Subject: Two-port 25 Gb network card

We build rack servers for data centres and need a plug-in network card with two ports for SFP28 optical modules or cables. We will take 100,000 a year.

The card goes into a PCIe 3.0 x8 slot behind a full-height opening 12.06 mm wide. The PCIe specification fixes the fit: a board of at most 167.65 x 68.9 mm, 1.57 mm thick, with parts no more than 14.47 mm above it and 2.67 mm behind it, and a rear bracket of 120 x 18.42 x 0.86 mm, held by a slot at the bottom and our screw at the top.

Modules follow SFF-8432: a bore of 14 x 8.95 mm and a locking post 0.65 mm high. Technicians swap them live from the aisle, without tools. They push with up to 18 N, and a locked module must stay in against a 90 N pull. Link and activity must be visible from the aisle for each port. The ports must not spoil the chassis' radio shielding.

Server air reaches the card at 5 to 60 °C, 2.5 m/s and at least 1.25 l/s. It enters at the far end and leaves past the ports. Most of our optics are rated for a 70 °C case. The card should run five years without service, draw under 20 W, all of it from the slot, and weigh under 130 g, because servers ship with cards fitted.

Apart from the board and its soldered electronics, the hardware should cost no more than 6 dollars a card.

Our contract manufacturer runs board assembly, machining and test lines. It buys in die casting, moulding, pressings, extrusions, turned parts, forgings, springs, cable sets, rubber goods, laser work, plating and painting.

## Design

**What the slot and the modules demand**

The board takes the full permitted outline, 167.65 x 68.9 mm. Three loads matter:

- A module pushed home puts 18 N on its receptacle, 3.3 mm above the board. That is 59 N mm, or about 7 N on each of two solder rows 8.2 mm apart.
- A 90 N pull on a locked module runs through latch, cage, board and screws, and presses the bracket outward against the rim of the chassis opening.
- Heat: 9 W in the controller, 1 W in each module and about 4 W in regulators and the rest, 15 W in all. At 12 V that is 1.25 A, so the slot feeds the card without a second power plug.

**Layout choices**

| Question | Options | Outcome |
|---|---|---|
| Ports | One above the other off the board; side by side | Two bores stacked need 17.9 mm, over the 14.47 allowed. Side by side, 23.2 mm apart |
| Controller cooling | Small fan; copper sink; aluminium sink | A fan may wear out within five years. Copper turns a 27 g sink into 90 g and the card into about 160 g. Aluminium |
| Room for the latch | Level cage close to the board; level cage raised; tilted cage | Level and 0.25 mm up, the latch can't drop 0.65 mm. Raised by 0.74 mm, the module's card misses its slot. Tilted 1° |
| Bracket threads | Loose nuts; tapped collars | A 2.4 mm nut behind a 0.86 mm ear stands 3.26 mm out, over 2.67. Collars |
| Lamps | Side by side; one behind the other off the board | Two 3.7 mm holes nearly fill the 7.8 mm between port windows. Stacked off the board |

**Getting a module in, and keeping it in**

Each cage is a cover and a floor, both of 0.25 mm sheet. It tilts about the receptacle's pegs, so the receptacle end stays low while the mouth rises 0.74 mm.

The latch is a tongue 5 mm wide in the floor, cut free to 12.6 mm behind the mouth. It is set about 0.4 mm into the bore, so it presses on the module. The post bends it 0.65 mm further, 1.07 mm in all. With 110 GPa and a 10.35 mm lever, 3EId/L³ gives 2 N and about 410 MPa at the root. That calls for spring-temper phosphor bronze. The bracket's window stops the tongue about 0.2 mm beyond the travel it needs.

Under 90 N the two straps beside the catch window carry a mean tension of 90 / (2 x 0.79 x 0.25) = 228 MPa. Welded skirts carry the pull into the cover. Fifteen press-fit legs a cage carry it into the board.

The receptacle's slot is 1.3 mm high and centred 3.3 mm above the board. A module resting on the floor brings its 1.0 mm card in with 0.17 mm below and 0.13 mm above at the slot's mouth. Once seated it has 0.07 and 0.23 mm.

**Closing the gap round each port**

The bracket's windows are 11 x 15.4 mm, narrower than the 12.06 mm opening. Nine bowed fingers a cage bear on each window's edges: three on the roof, two on each wall, two on the floor. The window presses them in by 0.33, 0.25 and 0.35 mm. I allow 0.28 mm of scatter at roof and floor and 0.15 mm at the sides, so contact remains.

The floor fingers are strained most: 1.5 x 0.25 x 0.63 / 7.57² = 0.41%. The cover's fingers reach 0.28%, which hard nickel silver bears.

**Cooling 9 W without a fan**

The sink is 71.5 x 52 x 11 mm. Its ten ribs are cross-cut into pins 1.5 mm square, and 134 remain round the clamp seats. Left whole, the ribs offer 0.0166 m² at about 22 W/m²K, a rise of 25 K. The pins have only 0.011 m², but each starts a fresh boundary layer. At a cautious 50 W/m²K they rise 16 K.

Four springs hold the sink down. Each has 0.6 mm wire, a 4.4 mm mean diameter and four active coils, so about 3.4 N/mm. Compressed from 9.8 to 6.5 mm they give 11 N each, about 45 N on the pad. Bought nylon push pins hold them. They need no screws or backing plate, which serves the 6 dollar aim.

Twenty-one vents in the bracket open about 320 mm² for the outgoing air.

**Pieces and how they are made**

At 100,000 cards a year, and 200,000 cages, dies and moulds pay for themselves. The cost aim rules out parts machined from solid or skived.

| Piece | Material | Process and what it asks |
|---|---|---|
| Board | FR4, ten layers | Etched, laminated, drilled, routed; 20° bevel at the contacts |
| Bracket | Steel DC01, 0.86 mm, nickel-plated | Progressive die; one thickness, reliefs at bends, vent webs near one thickness |
| Cage cover | Nickel silver, 0.25 mm, nickel-plated | Progressive die; legs in line with the walls |
| Cage floor | Phosphor bronze, 0.25 mm, nickel-plated | Progressive die; spring temper, skirts that lap the cover for laser welds |
| Light pipe | Clear polycarbonate | Polished mould; all axes in one parting plane |
| Heat sink | Aluminium 6063-T6, anodised | Extruded, sawn, cross-cut, milled; rib gaps of 3.4 mm for 9 mm height |
| Thermal pad | Filled silicone, 0.25 mm | Steel-rule die; round corners |
| Springs | Stainless steel 304 | Coiled with closed ends |

Bought: the controller in a 21 mm ball-grid package, two 20-contact SFP28 receptacles, four 3 x 16 push pins and two M3 x 4 screws with a locking patch. The screws end 2.43 mm behind the board; the next length, 5 mm, would break the limit. Two rubber SFP dust plugs, also bought, go loose in each card's box, to be pushed by hand into ports that stay empty.

**Order of assembly**

1. Solder the controller, receptacles and small parts.
2. Weld each floor to its cover on a mandrel, plate the pair, and press the cage over its receptacle.
3. Set the light pipes and hot-stake their pegs behind the board.
4. Snap springs and pins into the sink, stick on the pad, and push the pins through the board.
5. Slide the bracket over the cage mouths with its ears behind the board, and drive the two screws.

**Check against the request**

| Target | Verdict |
|---|---|
| Board 167.65 x 68.9 x 1.57 mm | Met at nominal size, with no margin: the outline's tolerance must run downward only |
| PCIe 3.0 x8 slot, 25 Gb/s ports | Card edge drawn for x8; signals to be tested |
| 14.47 mm above, 2.67 mm behind | Met by the hardware at nominal sizes: 13.55 at the sink, 2.43 at the screws, where a length tolerance of 0.24 would use up the whole margin and a thin board would then break the limit, so screw length and board thickness must be checked; small parts must be chosen to suit |
| Bracket size and fixing | Met: 120 x 18.42 x 0.86 mm, with tongue and notched tab |
| 12.06 mm opening | Not shown: the latch frees the post an estimated 0.1 mm before it would touch the rim, less than the 0.28 mm of scatter allowed at the floor. The tilt or the tolerances must change before release, then be tested |
| Bore 14 x 8.95 mm, post 0.65 mm | Bore met as drawn; the post has a catch window of 3.6 x 3.7 mm, but its release hangs on the 0.1 mm above |
| Swap live, without tools | Tool-free by layout, as the module's own bail frees the latch; live swapping to be tested |
| 18 N push, 90 N pull | To be tested; latch straps at 228 MPa |
| Link and activity lights | Two lenses a port; brightness and stray light to be tested |
| Shielding | To be tested |
| Air at 5 to 60 °C, controller | To be tested; estimate 60 + 10 air + 16 sink + 2 pad = 88 °C at the lid, for a chip limit of 105 °C |
| Optics rated 70 °C | Missed above about 45 °C inlet |
| Five years without service | To be tested; nothing runs or wears in the cooling, but creep of the nylon pins beside the hot sink must be worked out |
| Under 20 W | Budget 15 W; to be tested |
| Under 130 g | Met by estimate: board 30, sink 27, bracket 13, cages 10, other hardware 10, small electronics 10, about 100 g; two dust plugs in the ports add about 5 g |
| 6 dollars of hardware | Not costed: suppliers' prices must be summed before release; served by pressed, extruded and moulded parts and push pins |

The optics fall short because they sit last in the air. The 13 W upstream warms 1.25 l/s by about 10 K, and a module's own watt adds an estimated 13 K. Hotter inlets need 85 °C optics, and the buyer must agree to fit them there before the card is released for such inlets. At 60 °C these would reach about 83 °C, so their case temperature must be measured first. This is the price of keeping the ports at the bracket and the card passive.

Other weak spots: a finger on the sink's end pins rocks it from about 17 N (45 x 9.5 / 25.5), so it needs a support under its ends, which isn't in the model yet. The seated module card has only 0.07 mm below it in the slot; the tolerances of module, cage and receptacle must be summed, and the slot's height or the tilt corrected to suit, before release. The dust plugs close only the mouths of empty ports; the holes in the cages' roofs stay open to dust. The model still lacks the 85 °C optics, and it leaves out the loose dust plugs.

design.py (build123d, millimetres) builds the pieces and their assembly, and ends with product, the parts list, where each made piece names the folder of its shop programs. Its other words: bodies: what moves as one, the first standing still; joins: how the copies of a body hold; flexible: thin and springy; stops: copies that meet at the end of a range; order: each copy with the way it comes from, and how far; show: about six seconds of the product at work; stands: false if it is held, hung or bolted down; mounted: what a wall, door or bench holds; set: formed after fitting; part_of: the larger machine; limbs: a latch, tab or flap that bends as part of its piece; yearly: how many are made in a year; spec: the ratings, loads, sizes and flows of such a product; tools: tool points with their payload.

FILE: design.py
"""Dual-port 25 Gb SFP28 network adapter: a low-profile PCIe x8 card on a full-height bracket."""
from math import dist, radians, tan

from build123d import *


# Circuit board, PCIe CEM low profile: x runs back from the bracket's face, y up from its tip
BOARD_T, BOARD_FACE = 1.57, 3                  # component face, from the bracket's edge
BOARD_FRONT, BOARD_LENGTH = 1.9, 167.65
BOARD_FOOT, BOARD_HEIGHT = 15.16, 68.9
BOARD_REAR, BOARD_TOP = BOARD_FRONT + BOARD_LENGTH, BOARD_FOOT + BOARD_HEIGHT
HEEL_Y, BELLY_Y = BOARD_FOOT + 4.5, BOARD_FOOT + 12.75
KEY_X, KEY_W, KEY_DEPTH = 59.05, 1.9, 8.4      # PCIe x8 card edge
EDGE_FRONT, EDGE_REAR = KEY_X - 12.15, KEY_X + 39.15
BEVEL_ANGLE, BEVEL_DEPTH, EDGE_CHAMFER = 20, 1.1, 0.5
HEEL_W, BLOCKER_W, BLOCKER_GAP = 15, 8, 3.65
SCREW_X, SCREW_YS, BOARD_HOLE = 7, (24.2, 78.5), 3.2
TOOLING_HOLES = [(166, 31.9), (166, 79.3)]
HEADER_HOLE, HEADER_PITCH, DEBUG_HEADER, TEST_HEADER = 1, 2.54, (47.8, 80.8), (165.2, 73.8)  # left empty, and probed from the back
PROBE_HOLES = [(50, 77), (146.5, 76), (150, 51), (155, 46), (165.5, 47)]

# Bracket, PCIe full height: x across, y into the server, z up
BRACKET_W, BRACKET_H, BRACKET_T, BRACKET_R = 18.42, 120, 0.86, 0.45
MIDDLE = BRACKET_W / 2
TOE_W, TOE_H, TOE_R, TOE_BEND, TOE_ANGLE = 10.2, 7.3, 1.9, 5.2, 5
TAB_SHIFT, TAB_DEPTH, TAB_NECK = 2.54, 10.6, 117.1
NOTCH_W, NOTCH_Y = 4.42, -5.08                 # for the chassis' 6-32 or M3 screw
EARTH_X, EARTH_PITCH, EARTH_DROP = 2.8, 1.7, 0.7
EARTH_W, EARTH_SLOT, EARTH_END = 1.6, 0.9, 9
FLANGE_FROM, FLANGE_TO, FLANGE_DEPTH, FLANGE_RELIEF = 21.7, 114.3, 3, 1.3
EAR_W, EAR_RELIEF = 7.4, 1.7
EAR_DEPTH, COLLAR_H, THREAD = 10.7, 1, 3       # tapped collars behind the board
EAR_X = BOARD_FACE - BOARD_T - BRACKET_T / 2
EAR_ROOT = EAR_X + BRACKET_T / 2 + BRACKET_R
VENT_AF = 4.25                                 # webs of one sheet thickness
VENT_PITCH, VENT_COLUMN, VENT_ROWS, VENT_TOP, VENT_LOW, VENT_CROP = 5.12, 4.45, 6, 107.7, 23.4, 5.9
PILOT_D, PILOT_Z, HANGER_D, HANGER_Z = 5, 12.9, 1.8, 117
WINDOW_X, WINDOW_W, WINDOW_H, WINDOW_R = 3.1, 11, 15.4, 0.4  # the edge at WINDOW_X stops the latch tongue
PORTS = (42.3, 65.5)

# Receptacle, SFF-8071, 20 contacts: x from the cage's mouth, z above the board
SOCKET_X, SOCKET_L, SOCKET_W, SOCKET_H = 38.4, 9.2, 11.2, 5.4
SLOT_W, SLOT_H, SLOT_DEPTH, SLOT_Z = 9.4, 1.3, 6, 3.3  # the slot's middle, level with the card of an SFF-8432 module on the cage's floor
CONTACT_PITCH, SOCKET_PEG_X, SOCKET_PEG_Y, SOCKET_HOLE = 0.8, 42.5, 4.8, 1.55
TAIL_ROW, TAIL_L, TAIL_ROOM = 4.1, 1.4, 0.8    # both rows of tails and lands, from the pegs

# Cage, SFF-8432: x from the mouth, y across, z above the board at the receptacle's pegs
CAGE_L, BORE_W, BORE_H, CAGE_T, MOUTH_X = 48.8, 14, 8.95, 0.25, -3
TILT = 1                                       # PCI version: it rises toward the mouth, so that the latch works inside the chassis' opening
COVER_R, FLOOR_R, STANDOFF = 0.25, 0.5, 0.25
FLOOR_TOP = STANDOFF + CAGE_T
ROOF = FLOOR_TOP + BORE_H
WALL_Y, WALL_END = (BORE_W + CAGE_T) / 2, CAGE_L - CAGE_T - COVER_R
ROOF_HOLE_D = 2
ROOF_HOLES = [(16.7 + 4.4 * i, y) for i in range(7) for y in ((0,) if i % 2 else (-4, 4))]
BEAD_XS, BEAD_Z, BEAD_L, BEAD_W, BEAD_R, BEAD_H = (18, 28, 38), 6.5, 5, 1.5, 0.5, 0.4  # embossed in the upper wall
FINGER_W, FINGER_SLOT, FINGER_TIP, FINGER_CREST = 1.3, 0.4, 2.3, BRACKET_T / 2 - MOUTH_X
ROOF_FINGERS, WALL_FINGERS, FLOOR_FINGERS = (-3.9, 0, 3.9), (3.5, 7.2), (-4.9, 4.9)
CAGE_X = BOARD_FACE + (SOCKET_PEG_X - FINGER_CREST) * tan(radians(TILT))  # where the cage's z = 0 passes through the bracket
# Each finger's root, its rise to the bracket's window, its tip's rise, and how far the window presses it in; long enough to spring back
ROOF_BOW = (12.5, WINDOW_X + WINDOW_W - CAGE_X - ROOF - CAGE_T, 0.1, 0.33)
WALL_BOW = (11, (WINDOW_H - BORE_W) / 2 - CAGE_T, 0, 0.25)
FLOOR_BOW = (11, CAGE_X + STANDOFF - WINDOW_X, 0.3, 0.35)
LEG_L, LEG_NECK, LEG_TIP, SHOULDER_W, LEG_HOLE = 2.4, 0.8, 0.4, 1.6, 1.05  # press-fit legs, whose shoulders alone touch the board
EYE_W, EYE_L, EYE_DEPTH, EYE_SLOT = 1.11, 0.5, 1.05, (1.1, 0.35)           # eye of the needle
WALL_LEGS = {1: (13.1, 21.6, 31.6, 36.6, 41.6, 46.6), -1: (16.6, 26.6, 36.6, 41.6, 46.6)}
REAR_LEGS, REAR_NECK, REAR_RELIEF = (-4.8, 0, 4.8), 12, 0.5       # the rear panel stands clear of the 25 Gb/s pairs
WING_L, WING_Y = 2.5, WALL_Y + CAGE_T + 0.02                      # its wings lap the walls and close the corners
FOOT_R, FOOT_WINDOW = 0.75, 4.3
FLOOR_L, SKIRT_TOP, SKIRT_GAP = 35, 2.3, 0.3                      # the floor's skirts lap the walls right up to the mouth
SKIRT_Y, SKIRT_FOOT = WALL_Y + CAGE_T, FLOOR_TOP + FLOOR_R
LEG_SLOT_W, LEG_SLOT_FROM = 2.2, 4.2           # clear of the long latch tongue and fingers
LATCH_W, LATCH_SLOT = 5, 0.6
LATCH_BEND, LATCH_SET = 7, 5                   # from here the tongue rises into the bore, so that it presses on the module
LATCH_TRAVEL = 7.5                             # degrees about its root, to its stop
LATCH_ROOT, FLOOR_LEG = 12, (14.2, -1.45)      # a tongue long enough to spring back, and the leg behind it
CATCH_X, CATCH_W, CATCH_L = 2.25, 3.6, 3.7     # for the module's post of 2.65 x 2.6 x 0.65
LIP_TIP, LIP_BEND, LIP_DROP = 0.3, 1.5, 0.2

# Light pipe: x from the bracket's face, z above the board
LENS_D, LENS_HOLE, LENS_PROUD, LENS_ZS, LENS_DROP = 3.1, 3.7, 0.3, (2.4, 7.5), 11
LED_XS, LED_ROOM, MIRROR_LAND = (7.2, 14), 1.3, 0.5
POST_XS, POST_D, PEG_D, PEG_HOLE = (4, 10.2), 2, 1.4, 1.5
STAKE_D, STAKE_H = 2.6, 0.6                                       # heads, hot-staked behind the board
LAMPS = [port - LENS_DROP for port in PORTS]

# Controller, thermal pad, heat sink and its clamp, about the chip's centre
CHIP_AT, CHIP_WATTS = (91.8, 55.6), 9
CHIP_W, CHIP_H, LID_W, LID_H, PAD_W, PAD_T, PAD_R = 21, 2.3, 19, 0.8, 19, 0.25, 1
SINK_W, BASE_T, FIN_H, FIN_T = 52, 2, 9, 1.5
ROWS, ROW_PITCH, COLUMNS, COLUMN_PITCH = 10, 4.9, 15, 5
SINK_L, SINK_Z = (COLUMNS - 1) * COLUMN_PITCH + FIN_T, CHIP_H + PAD_T
SEAT_W, SEAT_R, SEAT_DEPTH = 12, 3.2, 0.1
PIN_SPAN, SEAT_SPAN, PIN_HOLE = (46, 31), (9 * COLUMN_PITCH, 6 * ROW_PITCH), 3.2
HEAD_D, HEAD_H, SHANK_D = 6.2, 1.2, 3
BARB_D, BARB_W, BARB_L, SPLIT_W, SPLIT_L = 4, 2, 2, 1.4, 9
SPRING_D, SPRING_WIRE, SPRING_COILS, SPRING_FITTED, SPRING_FREE = 5, 0.6, 4, 6.5, 9.8
SPRING_Z = SINK_Z + BASE_T - SEAT_DEPTH
PIN_GRIP = BOARD_T + SPRING_Z + SPRING_FITTED
PINS = [(CHIP_AT[0] + i * PIN_SPAN[0] / 2, CHIP_AT[1] + j * PIN_SPAN[1] / 2) for i in (-1, 1) for j in (-1, 1)]

# Middle lines of the bent strips
FACE_Y, TAB_Z, FLANGE_X = BRACKET_T / 2, BRACKET_H + BRACKET_T / 2, BRACKET_W - BRACKET_T / 2
SPINE = [(FACE_Y + TOE_BEND * tan(radians(TOE_ANGLE)), 0), (FACE_Y, TOE_BEND), (FACE_Y, TAB_Z), (-TAB_DEPTH, TAB_Z)]
FLANGE = [(FLANGE_X - BRACKET_T * 1.5, FACE_Y), (FLANGE_X, FACE_Y), (FLANGE_X, FLANGE_DEPTH)]
EAR = [(EAR_ROOT + BRACKET_T / 2, FACE_Y), (EAR_X, FACE_Y), (EAR_X, EAR_DEPTH)]
EARTH = [(EARTH_X - 0.6, 0), (EARTH_X, 0), (EARTH_X + EARTH_PITCH, -EARTH_DROP), (EARTH_X + 2 * EARTH_PITCH, 0)]
ROOF_Z, FLOOR_Z = ROOF + CAGE_T / 2, STANDOFF + CAGE_T / 2
REAR_X, REAR_TOP = CAGE_L - CAGE_T / 2, ROOF - COVER_R * 2
REAR = [(WALL_END - 1, ROOF_Z), (REAR_X, ROOF_Z), (REAR_X, REAR_TOP)]
WING = [(WALL_Y - 1, REAR_X), (WING_Y, REAR_X), (WING_Y, CAGE_L - WING_L)]
TONGUE = [(LATCH_ROOT + LATCH_SLOT, FLOOR_Z), (LATCH_BEND, FLOOR_Z),
          (LIP_BEND, FLOOR_Z + (LATCH_BEND - LIP_BEND) * tan(radians(LATCH_SET))), (LIP_TIP, FLOOR_Z - LIP_DROP)]

ON_FACE, UNDER_FACE = (Align.CENTER, Align.CENTER, Align.MIN), (Align.CENTER, Align.CENTER, Align.MAX)


def finger_line(bow):
    """A grounding finger, from its root forward; its crest bears on the bracket's window."""
    root, rise, tip, _ = bow
    return [(root + FINGER_SLOT, 0), (root, 0), (FINGER_CREST, rise), (FINGER_TIP, tip)]


def outline(corners):
    """A face from corners (x, y) or (x, y, radius)."""
    with BuildSketch() as face:
        with BuildLine():
            FilletPolyline([c[:2] for c in corners], radius=[c[2] if len(c) > 2 else 0 for c in corners], close=True)
        make_face()
    return face.sketch


def section(line, thickness, radius):
    """The section of a strip that is bent along a middle line."""
    with BuildSketch() as face:
        with BuildLine():
            FilletPolyline(line, radius=radius + thickness / 2)
        trace(line_width=thickness)
    return face.sketch


def board_z(x):
    """The board's face under the tilted cage."""
    return (x - SOCKET_PEG_X) * tan(radians(TILT))


def leg(at, face, edge, width=SHOULDER_W):
    """The corners of a press-fit leg, which comes down from an edge and enters the board at `face`."""
    half = [(width / 2, edge - face), *[(width / 2, 0)] * (width > LEG_NECK), (LEG_NECK / 2, 0),
            (EYE_W / 2, EYE_L / 2 - EYE_DEPTH), (EYE_W / 2, -EYE_L / 2 - EYE_DEPTH), (LEG_TIP / 2, -LEG_L, 0.15)]
    return [(at + way * a, face + b, *r) for way in (-1, 1) for a, b, *r in half[::-way]]


def wall_edge(side):
    """The lower edge of a cage wall, from the mouth to the rear."""
    step, low = FLOOR_L + SKIRT_GAP, board_z(WALL_END) + STANDOFF
    front = [c for x in WALL_LEGS[side] if x < step for c in leg(x, board_z(x), SKIRT_FOOT)]
    rear = [c for x in WALL_LEGS[side] if x > step for c in leg(x, board_z(x), low)]
    return [(0, SKIRT_FOOT), *front, (step, SKIRT_FOOT), (step, low), *rear, (WALL_END, low)]


REAR_FOOT, FOOT_Z = board_z(REAR_X) + REAR_RELIEF, board_z(FLOOR_LEG[0])
REAR_EDGE = [c for y in REAR_LEGS for c in leg(y, board_z(REAR_X), REAR_FOOT)]
FOOT = [(FLOOR_LEG[0] - 1, FLOOR_Z), (FLOOR_LEG[0], FLOOR_Z), (FLOOR_LEG[0], FOOT_Z - LEG_L)]
CATCH = [(CATCH_X, -CATCH_W / 2, 0.15), (CATCH_X + CATCH_L, 0, 0.3), (CATCH_X, CATCH_W / 2, 0.15)]

# The bracket's two long edges, from the tip upward
TOE_SIDE, FLANGE_ROOT = MIDDLE - TOE_W / 2, BRACKET_W - BRACKET_T - BRACKET_R
LEFT_TOE = [(TOE_SIDE, 0, TOE_R), (TOE_SIDE, TOE_H, 0.5), (0, TOE_H + TOE_SIDE, 0.5)]
RIGHT_TOE = [(BRACKET_W - x, z, r) for x, z, r in LEFT_TOE]
LEFT_NECK = [(0, TAB_NECK - TAB_SHIFT, 0.5), (-TAB_SHIFT, TAB_NECK, 0.5)]
RIGHT_NECK = [(FLANGE_ROOT, FLANGE_TO + FLANGE_RELIEF, 0.5), (BRACKET_W - TAB_SHIFT, TAB_NECK, 0.5)]
RIGHT_RELIEF = [(BRACKET_W, FLANGE_FROM - FLANGE_RELIEF, 0.5), (FLANGE_ROOT, FLANGE_FROM - FLANGE_RELIEF, 0.5)]
VENTS = [(MIDDLE + i * VENT_COLUMN, top - (i == 0) * VENT_PITCH / 2 - row * VENT_PITCH)
         for top, rows in ((VENT_TOP, VENT_ROWS), (VENT_LOW, 1)) for i in (-1, 0, 1) for row in range(rows)]


def ear_recess(z):
    """The bracket's edge steps in round an ear."""
    reach = EAR_W / 2 + EAR_RELIEF
    return [(0, z - reach, 0.8), (EAR_ROOT, z - reach, 0.8), (EAR_ROOT, z + reach, 0.8), (0, z + reach, 0.8)]


def vent(x, z):
    """A hexagon; beside an ear, and opposite the lower one, its outer corner is cut off."""
    side = VENT_AF * tan(radians(30))
    corners = [(side, 0), (side / 2, VENT_AF / 2), (-side / 2, VENT_AF / 2), (-side, 0), (-side / 2, -VENT_AF / 2), (side / 2, -VENT_AF / 2)]
    if x != MIDDLE and z < BOARD_TOP and (x < MIDDLE or z < PORTS[0]):
        flat, way = VENT_CROP - VENT_COLUMN, 1 if x < MIDDLE else -1
        corners = [(way * a, b) for a, b in corners[:2] + [(-flat, VENT_AF / 2), (-flat, -VENT_AF / 2), corners[5]]]
    return [(x + a, z + b, 0.4) for a, b in corners]


WINDOWS = [(WINDOW_X + WINDOW_W / 2, z) for z in PORTS]
LENSES = [(BOARD_FACE + x, z) for x in LENS_ZS for z in LAMPS]


def make_bracket():
    with BuildPart() as bracket:
        with BuildSketch(Plane.YZ):
            add(section(SPINE, BRACKET_T, BRACKET_R))
        extrude(amount=BRACKET_W, both=True)
        with BuildSketch(Plane.XZ):
            top = BRACKET_H + 2 * BRACKET_T
            left = LEFT_TOE + ear_recess(SCREW_YS[0]) + ear_recess(SCREW_YS[1]) + LEFT_NECK + [(-TAB_SHIFT, top)]
            add(outline(RIGHT_TOE + RIGHT_RELIEF + RIGHT_NECK + [(BRACKET_W - TAB_SHIFT, top)] + left[::-1]))
        extrude(amount=TAB_DEPTH, both=True, mode=Mode.INTERSECT)
        # Top tab: round corners, screw notch, and the V-shaped tooth that the chassis' screw presses down for earth
        fillet(bracket.edges().filter_by(Axis.Z).group_by(Axis.Y)[0], 1)
        with BuildSketch(Plane.XY.offset(BRACKET_H)):
            SlotCenterPoint((-TAB_SHIFT, NOTCH_Y), (0, NOTCH_Y), NOTCH_W)
            with Locations((EARTH[0][0], -TAB_DEPTH)):
                Rectangle(EARTH_END - EARTH[0][0], EARTH_W + EARTH_SLOT, align=Align.MIN)
        extrude(amount=BRACKET_T, mode=Mode.SUBTRACT)
        with BuildSketch(Plane.XZ.offset(TAB_DEPTH)):
            with Locations((0, TAB_Z)):
                add(section(EARTH, BRACKET_T, BRACKET_R))
        extrude(amount=-EARTH_W)
        # Side flange and ears
        with BuildSketch(Plane.XY.offset(FLANGE_FROM)):
            add(section(FLANGE, BRACKET_T, BRACKET_R))
        extrude(amount=FLANGE_TO - FLANGE_FROM)
        with BuildSketch(*[Plane.XY.offset(z) for z in SCREW_YS]):
            add(section(EAR, BRACKET_T, BRACKET_R))
        extrude(amount=EAR_W / 2, both=True)
        fillet(bracket.edges().filter_by(Axis.X).group_by(Axis.Y)[-1], 2)
        with Locations(Plane.YZ.offset(EAR_X - BRACKET_T / 2)), Locations(*[(SCREW_X, z) for z in SCREW_YS]):
            Cylinder((THREAD + BRACKET_T) / 2, COLLAR_H, align=UNDER_FACE)
            Cylinder(THREAD / 2, 2 * COLLAR_H, mode=Mode.SUBTRACT)
        # Ports, lenses and vents
        with BuildSketch(Plane.XZ):
            with Locations(WINDOWS):
                RectangleRounded(WINDOW_W, WINDOW_H, WINDOW_R)
            with Locations(LENSES):
                Circle(LENS_HOLE / 2)
            with Locations((MIDDLE, PILOT_Z)):
                Circle(PILOT_D / 2)
            with Locations((MIDDLE, HANGER_Z)):
                Circle(HANGER_D / 2)
            add([outline(vent(*at)) for at in VENTS])
        extrude(amount=-BRACKET_T, mode=Mode.SUBTRACT)
    return bracket.part


def finger_set(planes, bow, radius):
    """The windows to cut and the bowed fingers to add; each plane lies in the sheet's middle and faces out."""
    line = finger_line(bow)
    length = sum(map(dist, line, line[1:])) + FINGER_SLOT
    with BuildPart() as windows:
        with Locations(planes), Locations((line[0][0] - length / 2, 0)):
            Box(length, FINGER_W + 2 * FINGER_SLOT, CAGE_T)
    with BuildPart() as finger:
        with BuildSketch(Plane.XZ):
            add(section(line, CAGE_T, radius))
        extrude(amount=FINGER_W / 2, both=True)
    return windows.part, [plane * finger.part for plane in planes]


def wall_plane(side, z):
    return Plane((0, side * WALL_Y, z), x_dir=(1, 0, 0), z_dir=(0, side, 0))


def make_cage_cover():
    with BuildPart() as cover:
        with BuildSketch(Plane.YZ):
            add(section([(-WALL_Y, ROOF - 1), (-WALL_Y, ROOF_Z), (WALL_Y, ROOF_Z), (WALL_Y, ROOF - 1)], CAGE_T, COVER_R))
        extrude(amount=WALL_END)
        for side, places in WALL_LEGS.items():
            with BuildSketch(Plane.XZ.offset(-side * WALL_Y)):
                add(outline(wall_edge(side) + [(WALL_END, ROOF - 1), (0, ROOF - 1)]))
                with Locations([(x, board_z(x) - EYE_DEPTH) for x in places]):
                    SlotOverall(*EYE_SLOT, rotation=90, mode=Mode.SUBTRACT)
            extrude(amount=CAGE_T / 2, both=True)
        for y, mode in ((CAGE_T / 2, Mode.ADD), (-CAGE_T / 2, Mode.SUBTRACT)):
            with BuildSketch(wall_plane(1, BEAD_Z).offset(y)):
                with Locations([(x, 0) for x in BEAD_XS]):
                    RectangleRounded(BEAD_L + 2 * BEAD_H, BEAD_W + 2 * BEAD_H, BEAD_R + BEAD_H)
            extrude(amount=BEAD_H, taper=45, mode=mode)
        # Rear panel, folded down from the roof, with its wings
        with BuildSketch(Plane.XZ):
            add(section(REAR, CAGE_T, COVER_R))
        extrude(amount=REAR_NECK / 2, both=True)
        with BuildSketch(Plane.YZ.offset(REAR_X)):
            add(outline([(-WING[0][0], REAR_TOP), (-WING[0][0], REAR_FOOT), *REAR_EDGE, (WING[0][0], REAR_FOOT), (WING[0][0], REAR_TOP)]))
            with Locations([(y, board_z(REAR_X) - EYE_DEPTH) for y in REAR_LEGS]):
                SlotOverall(*EYE_SLOT, rotation=90, mode=Mode.SUBTRACT)
        extrude(amount=CAGE_T / 2, both=True)
        with BuildSketch(Plane.XY.offset(REAR_FOOT)):
            add([section([(x, side * y) for y, x in WING], CAGE_T, COVER_R) for side in WALL_LEGS])
        extrude(amount=REAR_TOP - REAR_FOOT, dir=(0, 0, 1))
        with Locations([(x, y, ROOF_Z) for x, y in ROOF_HOLES]):
            Cylinder(ROOF_HOLE_D / 2, CAGE_T, mode=Mode.SUBTRACT)
        # Grounding fingers round the mouth
        for planes, bow in (([Plane((0, y, ROOF_Z)) for y in ROOF_FINGERS], ROOF_BOW),
                            ([wall_plane(side, z) for side in WALL_LEGS for z in WALL_FINGERS], WALL_BOW)):
            windows, fingers = finger_set(planes, bow, COVER_R)
            add(windows, mode=Mode.SUBTRACT)
            add(fingers)
    return cover.part

def make_cage_floor():
    with BuildPart() as foot:
        with BuildSketch(Plane.YZ.offset(FOOT[0][0])):
            add(outline(leg(FLOOR_LEG[1], FOOT_Z, FLOOR_TOP, LEG_NECK)))
            with Locations((FLOOR_LEG[1], FOOT_Z - EYE_DEPTH)):
                SlotOverall(*EYE_SLOT, rotation=90, mode=Mode.SUBTRACT)
        extrude(amount=FOOT_WINDOW)
        with BuildSketch(Plane.XZ):
            add(section(FOOT, CAGE_T, FOOT_R))
        extrude(amount=BORE_W / 2, both=True, mode=Mode.INTERSECT)
    with BuildPart() as floor:
        with BuildSketch(Plane.YZ):
            add(section([(-SKIRT_Y, SKIRT_TOP), (-SKIRT_Y, FLOOR_Z), (SKIRT_Y, FLOOR_Z), (SKIRT_Y, SKIRT_TOP)], CAGE_T, FLOOR_R))
        extrude(amount=FLOOR_L)
        # Latch tongue with its flared lip and catch window
        Box(2 * TONGUE[0][0], LATCH_W + 2 * LATCH_SLOT, FLOOR_TOP, align=ON_FACE, mode=Mode.SUBTRACT)
        with BuildSketch(Plane.XZ):
            add(section(TONGUE, CAGE_T, FLOOR_R))
        extrude(amount=LATCH_W / 2, both=True)
        with BuildSketch():
            add(outline(CATCH))
            with Locations((FOOT[0][0], FLOOR_LEG[1])):
                Rectangle(FOOT_WINDOW, EYE_W + 2 * FINGER_SLOT, align=(Align.MIN, Align.CENTER))
        extrude(amount=SKIRT_TOP, mode=Mode.SUBTRACT)
        # The floor's own leg centres the mouth and props the tongue's root; the welded skirts take the pull on the latch
        add(foot.part)
        windows, fingers = finger_set([Plane((0, y, FLOOR_Z), x_dir=(1, 0, 0), z_dir=(0, 0, -1)) for y in FLOOR_FINGERS], FLOOR_BOW, FLOOR_R)
        add(windows, mode=Mode.SUBTRACT)
        add(fingers)
        # Slots for the cover's legs
        for side, places in WALL_LEGS.items():
            with Locations([(x, side * (LEG_SLOT_FROM + BORE_W / 2), 0) for x in places if x < FLOOR_L]):
                Box(LEG_SLOT_W, BORE_W, SKIRT_FOOT + CAGE_T, align=ON_FACE, mode=Mode.SUBTRACT)
    return floor.part


def make_receptacle():
    with BuildPart() as socket:
        with Locations((SOCKET_X, 0, 0)):
            Box(SOCKET_L, SOCKET_W, SOCKET_H, align=(Align.MIN, Align.CENTER, Align.MIN))
        with Locations((SOCKET_X, 0, SLOT_Z)):
            Box(2 * SLOT_DEPTH, SLOT_W, SLOT_H, mode=Mode.SUBTRACT)
        chamfer(socket.faces().sort_by(Axis.X)[0].inner_wires()[0].edges(), 0.4)
        with Locations((SOCKET_PEG_X, 0, 0)), GridLocations(0, 2 * SOCKET_PEG_Y, 1, 2):
            Cylinder(SOCKET_HOLE / 2 - 0.05, 1, align=UNDER_FACE)
        # Solder tails: the lower row at the front, the upper row in a recess at the rear, half a pitch apart
        with Locations((SOCKET_PEG_X + TAIL_ROW - TAIL_L / 2, 0, 0)):
            Box(SOCKET_L, SLOT_W, TAIL_ROOM, align=(Align.MIN, Align.CENTER, Align.MIN), mode=Mode.SUBTRACT)
        with Locations([(SOCKET_PEG_X + way * TAIL_ROW, way * CONTACT_PITCH / 4, 0) for way in (-1, 1)]), GridLocations(0, CONTACT_PITCH, 1, 10):
            Box(TAIL_L, 0.25, 0.2, align=ON_FACE)
    return socket.part


def make_light_pipe(staked=True):
    low, high = LENS_ZS
    with BuildPart() as pipe:
        for x, z in zip(LED_XS, LENS_ZS):
            with BuildPart():
                with BuildSketch(Plane.YZ.offset(-LENS_PROUD)):
                    with Locations((0, z)):
                        Circle(LENS_D / 2)
                extrude(amount=LENS_PROUD + x + (LENS_D / 2 if z == high else low - LED_ROOM - MIRROR_LAND))
                if z == high:
                    with Locations((x, 0, LED_ROOM)):
                        Cylinder(LENS_D / 2 - 0.1, high + LENS_D / 2, align=ON_FACE)
                split(bisect_by=Plane((x, 0, z), z_dir=(1, 0, 1)), keep=Keep.BOTTOM)
        with Locations((LED_XS[0], 0, 0)):
            Box(LENS_D, LENS_D, LED_ROOM, align=ON_FACE, mode=Mode.SUBTRACT)
        with Locations([(x, 0, 0) for x in POST_XS]):
            Cylinder(POST_D / 2, high, align=ON_FACE)
            Cylinder(PEG_D / 2, BOARD_T, align=UNDER_FACE)
        head = STAKE_D if staked else PEG_D
        with Locations([(x, 0, -BOARD_T) for x in POST_XS]):
            Cylinder(head / 2, STAKE_H * (STAKE_D / head) ** 2, align=UNDER_FACE)
    return pipe.part


def sink_profile():
    """The extruded section: a base with ribs."""
    ribs = [(y + side * FIN_T / 2, z) for y in [((ROWS - 1) / 2 - i) * ROW_PITCH for i in range(ROWS)]
            for side, z in ((1, BASE_T), (1, BASE_T + FIN_H), (-1, BASE_T + FIN_H), (-1, BASE_T))]
    return [(-SINK_W / 2, 0), (SINK_W / 2, 0), (SINK_W / 2, BASE_T), *ribs, (-SINK_W / 2, BASE_T)]


def make_heat_sink():
    with BuildPart() as sink:
        with BuildSketch(Plane.YZ):
            Polygon(sink_profile(), align=None)
        extrude(amount=SINK_L / 2, both=True)
        with BuildSketch(Plane.XY.offset(BASE_T)):
            with GridLocations(COLUMN_PITCH, 0, COLUMNS - 1, 1):
                Rectangle(COLUMN_PITCH - FIN_T, SINK_W)
        extrude(amount=FIN_H, mode=Mode.SUBTRACT)
        with BuildSketch(Plane.XY.offset(BASE_T - SEAT_DEPTH)):
            with GridLocations(*SEAT_SPAN, 2, 2):
                RectangleRounded(SEAT_W, SEAT_W, SEAT_R)
        extrude(amount=FIN_H + SEAT_DEPTH, mode=Mode.SUBTRACT)
        with GridLocations(*PIN_SPAN, 2, 2):
            Hole(PIN_HOLE / 2)
    return sink.part


def make_thermal_pad():
    with BuildPart() as pad:
        with BuildSketch():
            RectangleRounded(PAD_W, PAD_W, PAD_R)
        extrude(amount=PAD_T)
    return pad.part


def make_controller():
    with BuildPart() as chip:
        Box(CHIP_W, CHIP_W, CHIP_H - LID_H, align=ON_FACE)
        Box(LID_W, LID_W, CHIP_H, align=ON_FACE)
    return chip.part


def make_push_pin():
    """The barb's shoulder lies on z = 0."""
    with BuildPart() as pin:
        with BuildSketch(Plane.XZ):
            add(outline([(0, -BARB_L), (1.1, -BARB_L), (BARB_D / 2, -0.3), (BARB_D / 2, 0), (SHANK_D / 2, 0), (SHANK_D / 2, PIN_GRIP),
                         (HEAD_D / 2, PIN_GRIP), (HEAD_D / 2, PIN_GRIP + HEAD_H, 0.3), (0, PIN_GRIP + HEAD_H)]))
        revolve(axis=Axis.Z)
        with Locations((0, 0, -BARB_L)):
            Box(SPLIT_W, BARB_D, SPLIT_L, align=ON_FACE, mode=Mode.SUBTRACT)
            with GridLocations(0, BARB_W + BARB_D, 1, 2):
                Box(BARB_D, BARB_D, BARB_L, align=ON_FACE, mode=Mode.SUBTRACT)
    return pin.part


def make_spring():
    with BuildPart() as spring:
        Cylinder(SPRING_D / 2, SPRING_FITTED, align=ON_FACE)
        Hole(SPRING_D / 2 - SPRING_WIRE)
    return spring.part


def make_screw():
    """ISO 7045 M3 x 4: 3.7 turns in the collar, and its tip within the 2.67 that PCIe allows behind the board."""
    with BuildPart() as screw:
        Cylinder(2.8, 2.4, align=ON_FACE)
        fillet(screw.edges().sort_by(Axis.Z)[-1], 1.3)
        Cylinder(THREAD / 2, 4, align=UNDER_FACE)
        with Locations((0, 0, 2.4)):
            Box(2.8, 0.6, 2.8, mode=Mode.SUBTRACT)
            Box(0.6, 2.8, 2.8, mode=Mode.SUBTRACT)
    return screw.part


def board_corners():
    """The board's outline, from the heel round by the card edge."""
    blocker, c = EDGE_FRONT - BLOCKER_GAP, EDGE_CHAMFER
    key_front, key_rear, key_top = KEY_X - KEY_W / 2, KEY_X + KEY_W / 2, BOARD_FOOT + KEY_DEPTH
    return [(BOARD_FRONT, HEEL_Y), (BOARD_FRONT + HEEL_W, HEEL_Y), (BOARD_FRONT + HEEL_W, BELLY_Y, 1),
            (blocker - BLOCKER_W, BELLY_Y, 1), (blocker - BLOCKER_W, HEEL_Y), (blocker, HEEL_Y), (blocker, BELLY_Y, 1.8), (EDGE_FRONT, BELLY_Y, 1.8),
            (EDGE_FRONT, BOARD_FOOT + c), (EDGE_FRONT + c, BOARD_FOOT), (key_front - c, BOARD_FOOT), (key_front, BOARD_FOOT + c),
            (key_front, key_top, 0.9), (key_rear, key_top, 0.9), (key_rear, BOARD_FOOT + c), (key_rear + c, BOARD_FOOT),
            (EDGE_REAR - c, BOARD_FOOT), (EDGE_REAR, BOARD_FOOT + c), (EDGE_REAR, BELLY_Y, 1),
            (BOARD_REAR, BELLY_Y), (BOARD_REAR, BOARD_TOP), (BOARD_FRONT, BOARD_TOP)]


CAGE_LEGS = [(x, side * WALL_Y) for side, places in WALL_LEGS.items() for x in places] + [(REAR_X, y) for y in REAR_LEGS] + [FLOOR_LEG]
LEGS_X = MOUTH_X - EYE_DEPTH * tan(radians(TILT))
BOARD_HOLES = {
    BOARD_HOLE: [(SCREW_X, y) for y in SCREW_YS] + TOOLING_HOLES + PINS,
    LEG_HOLE: [(LEGS_X + x, port + y) for port in PORTS for x, y in CAGE_LEGS],
    SOCKET_HOLE: [(MOUTH_X + SOCKET_PEG_X, port + side * SOCKET_PEG_Y) for port in PORTS for side in (-1, 1)],
    PEG_HOLE: [(x, y) for x in POST_XS for y in LAMPS],
    HEADER_HOLE: [(DEBUG_HEADER[0] + i * HEADER_PITCH, DEBUG_HEADER[1]) for i in range(6)]
    + [(TEST_HEADER[0] + i * HEADER_PITCH, TEST_HEADER[1] - j * HEADER_PITCH) for i in range(2) for j in range(3)] + PROBE_HOLES,
}


def make_board():
    with BuildPart() as board:
        with BuildSketch():
            add(outline(board_corners()))
            for d, places in BOARD_HOLES.items():
                with Locations(places):
                    Circle(d / 2, mode=Mode.SUBTRACT)
        extrude(amount=BOARD_T)
        with BuildSketch(Plane.YZ):
            cut = BEVEL_DEPTH * tan(radians(BEVEL_ANGLE))
            for z, way in ((0, 1), (BOARD_T, -1)):
                add(outline([(BOARD_FOOT, z), (BOARD_FOOT + BEVEL_DEPTH, z), (BOARD_FOOT, z + way * cut)][::way]))
        extrude(amount=BOARD_REAR, mode=Mode.SUBTRACT)
    return board.part


def on_board(x, y, z=0):
    """A place on the board's component face."""
    return Plane.YZ.offset(BOARD_FACE).location * Location((x, y, z))


def on_cage(port, x=0, z=0):
    """A place in the middle plane of a tilted cage."""
    return on_board(MOUTH_X + SOCKET_PEG_X, port) * Rotation(0, TILT, 0) * Location((x - SOCKET_PEG_X, 0, z))


if __name__ == "__main__":
    cover, floor, receptacle, pipe = make_cage_cover(), make_cage_floor(), make_receptacle(), make_light_pipe()
    pin, spring, screw = make_push_pin(), make_spring(), make_screw()
    assembly = Compound(children=[
        Location((0, 0, 0)) * make_bracket(),  # Bracket-1
        on_board(0, 0, -BOARD_T) * make_board(),  # Board-1
        *[on_board(SCREW_X, y) * screw for y in SCREW_YS],  # Bracket screw
        *[on_cage(y) * cover for y in PORTS],  # Cage cover
        *[on_cage(y) * floor for y in PORTS],  # Cage floor
        *[on_board(MOUTH_X, y) * receptacle for y in PORTS],  # SFP connector
        *[on_board(0, y) * pipe for y in LAMPS],  # Light pipe
        on_board(*CHIP_AT) * make_controller(),  # Controller-1
        on_board(*CHIP_AT, CHIP_H) * make_thermal_pad(),  # Thermal pad-1
        on_board(*CHIP_AT, SINK_Z) * make_heat_sink(),  # Heat sink-1
        *[on_board(*at, SPRING_Z) * spring for at in PINS],  # Spring
        *[on_board(*at, -BOARD_T) * pin for at in PINS],  # Push pin
    ])

FROM_ABOVE = {"from": [1, 0, 0], "travel": 20}
product = {
    "name": "Dual-port 25 Gb SFP28 network adapter",
    "yearly": 100000,
    "pieces": {
        "Bracket": {"folder": "bracket", "material": "steel DC01", "finish": "nickel"},
        "Board": {"folder": "board", "material": "FR4", "finish": "green"},
        "Bracket screw": {"bought": "ISO7045 M3x4"},  # bought with a nylon locking patch
        "Cage cover": {"folder": "cage_cover", "material": "nickel silver", "finish": "nickel"},
        "Cage floor": {"folder": "cage_floor", "material": "phosphor bronze", "finish": "nickel"},
        "SFP connector": {"bought": "SFP28 receptacle, 20 contacts, SFF-8071", "material": "LCP", "finish": "black plastic", "grams": 0.9},
        "Light pipe": {"folder": "light_pipe", "material": "PC", "finish": "clear", "set": True},
        "Controller": {"bought": f"Ethernet controller chip 2 x 25 Gb, FCBGA 21 x 21, {CHIP_WATTS} W", "finish": "nickel", "grams": 4},
        "Thermal pad": {"folder": "thermal_pad", "material": "silicone", "finish": "grey rubber"},
        "Heat sink": {"folder": "heat_sink", "material": "aluminium 6063-T6", "finish": "anodised aluminium"},
        "Spring": {"folder": "spring", "material": "stainless steel 304", "finish": "stainless steel"},
        "Push pin": {"bought": "nylon heat sink push pin 3 x 16", "material": "PA6", "finish": "white plastic", "grams": 0.15, "flexible": True},
    },
    "bodies": {"card": ["Board-1"]},
    "joins": [
        ["Controller-1", "Board-1", "solder"],
        ["Thermal pad-1", "Heat sink-1", "glue"],  # it clings by its own tack, and the springs clamp it
        *[join for n in (1, 2) for join in (
            [f"SFP connector-{n}", "Board-1", "solder"],
            [f"Cage floor-{n}", f"Cage cover-{n}", "weld"],  # eight laser spots a skirt from the mouth on and two a wing, on a mandrel that sets the bore
            [f"Cage cover-{n}", "Board-1", "press"],
            [f"Cage floor-{n}", "Board-1", "press"],
            [f"Light pipe-{n}", "Board-1", "stake"])],
        *[[f"Push pin-{n}", "Board-1", "snap"] for n in (1, 2, 3, 4)],
    ],
    "limbs": [{"name": f"latch {n}", "of": f"Cage floor-{n}", "box": [[0, -(LATCH_W + LATCH_SLOT) / 2, -1], [LATCH_ROOT, (LATCH_W + LATCH_SLOT) / 2, SKIRT_TOP]],
               "at": list(on_cage(z, LATCH_ROOT, FLOOR_Z).position), "axis": [0, 0, -1], "range": [0, LATCH_TRAVEL]} for n, z in enumerate(PORTS, 1)],
    "stops": [{"joint": f"latch {n}", "at": LATCH_TRAVEL, "between": [f"latch {n}", "Bracket-1"]} for n in (1, 2)],
    "order": [
        {"put": ["Board-1"]},
        {"put": ["Controller-1", "SFP connector-1", "SFP connector-2"], **FROM_ABOVE},
        *[step for n in (1, 2) for step in (
            {"group": f"cage {n}", "steps": [{"put": [f"Cage cover-{n}"]}, {"put": [f"Cage floor-{n}"], "from": [-1, 0, 0], "travel": 15}]},
            {"put": [f"@cage {n}"], **FROM_ABOVE})],
        {"put": ["Light pipe-1", "Light pipe-2"], **FROM_ABOVE},
        # The pins and their springs are snapped into the sink first, and then pilot it into the board's holes
        {"group": "cooler", "steps": [{"put": ["Heat sink-1"]}, {"put": [f"Spring-{n}" for n in (1, 2, 3, 4)], **FROM_ABOVE},
                                      {"put": [f"Push pin-{n}" for n in (1, 2, 3, 4)], **FROM_ABOVE},
                                      {"put": ["Thermal pad-1"], "from": [-1, 0, 0], "travel": 10}]},
        {"put": ["@cooler"], **FROM_ABOVE},
        {"put": ["Bracket-1"], "from": [0, -1, 0], "travel": 20},
        {"put": ["Bracket screw-1", "Bracket screw-2"], **FROM_ABOVE},
    ],
    "show": [{"move": {"latch 1": LATCH_TRAVEL}, "seconds": 0.8}, {"move": {"latch 1": 0}, "seconds": 0.4},
             {"move": {"latch 2": LATCH_TRAVEL}, "seconds": 0.8}, {"move": {"latch 2": 0}, "seconds": 0.4}, {"light": True, "seconds": 3}],
    "stands": False,
    "mounted": ["Bracket-1"],
    "part_of": "server",
    "spec": {
        "mates": [["Board-1", "PCIe card"], ["Bracket-1", "PCIe bracket"], ["Cage cover-1", "SFP cage"]],
        "swap": {"pull": [0, 0, 1], "grip": "Bracket-1", "tools": True},
        # The modules lie last in the air, about 23 K over the inlet: 70 C optics serve to an inlet of 45 C, 85 C optics to the full 60 C
        "air": {"in": [0, 1, 0], "watts": 15, "rise": 10, "inlet": 60, "m_s": 2.5},
        "volts": 12, "watts": 15,
        "loads": [{"on": "Cage floor-1", "newtons": 90, "way": [0, -1, 0], "at": list(on_cage(PORTS[0], CATCH_X, FLOOR_Z).position)},
                  {"on": "SFP connector-1", "newtons": 18, "way": [0, 1, 0], "at": [BOARD_FACE + SLOT_Z, MOUTH_X + SOCKET_X + SLOT_DEPTH, PORTS[0]]}],
    },
}
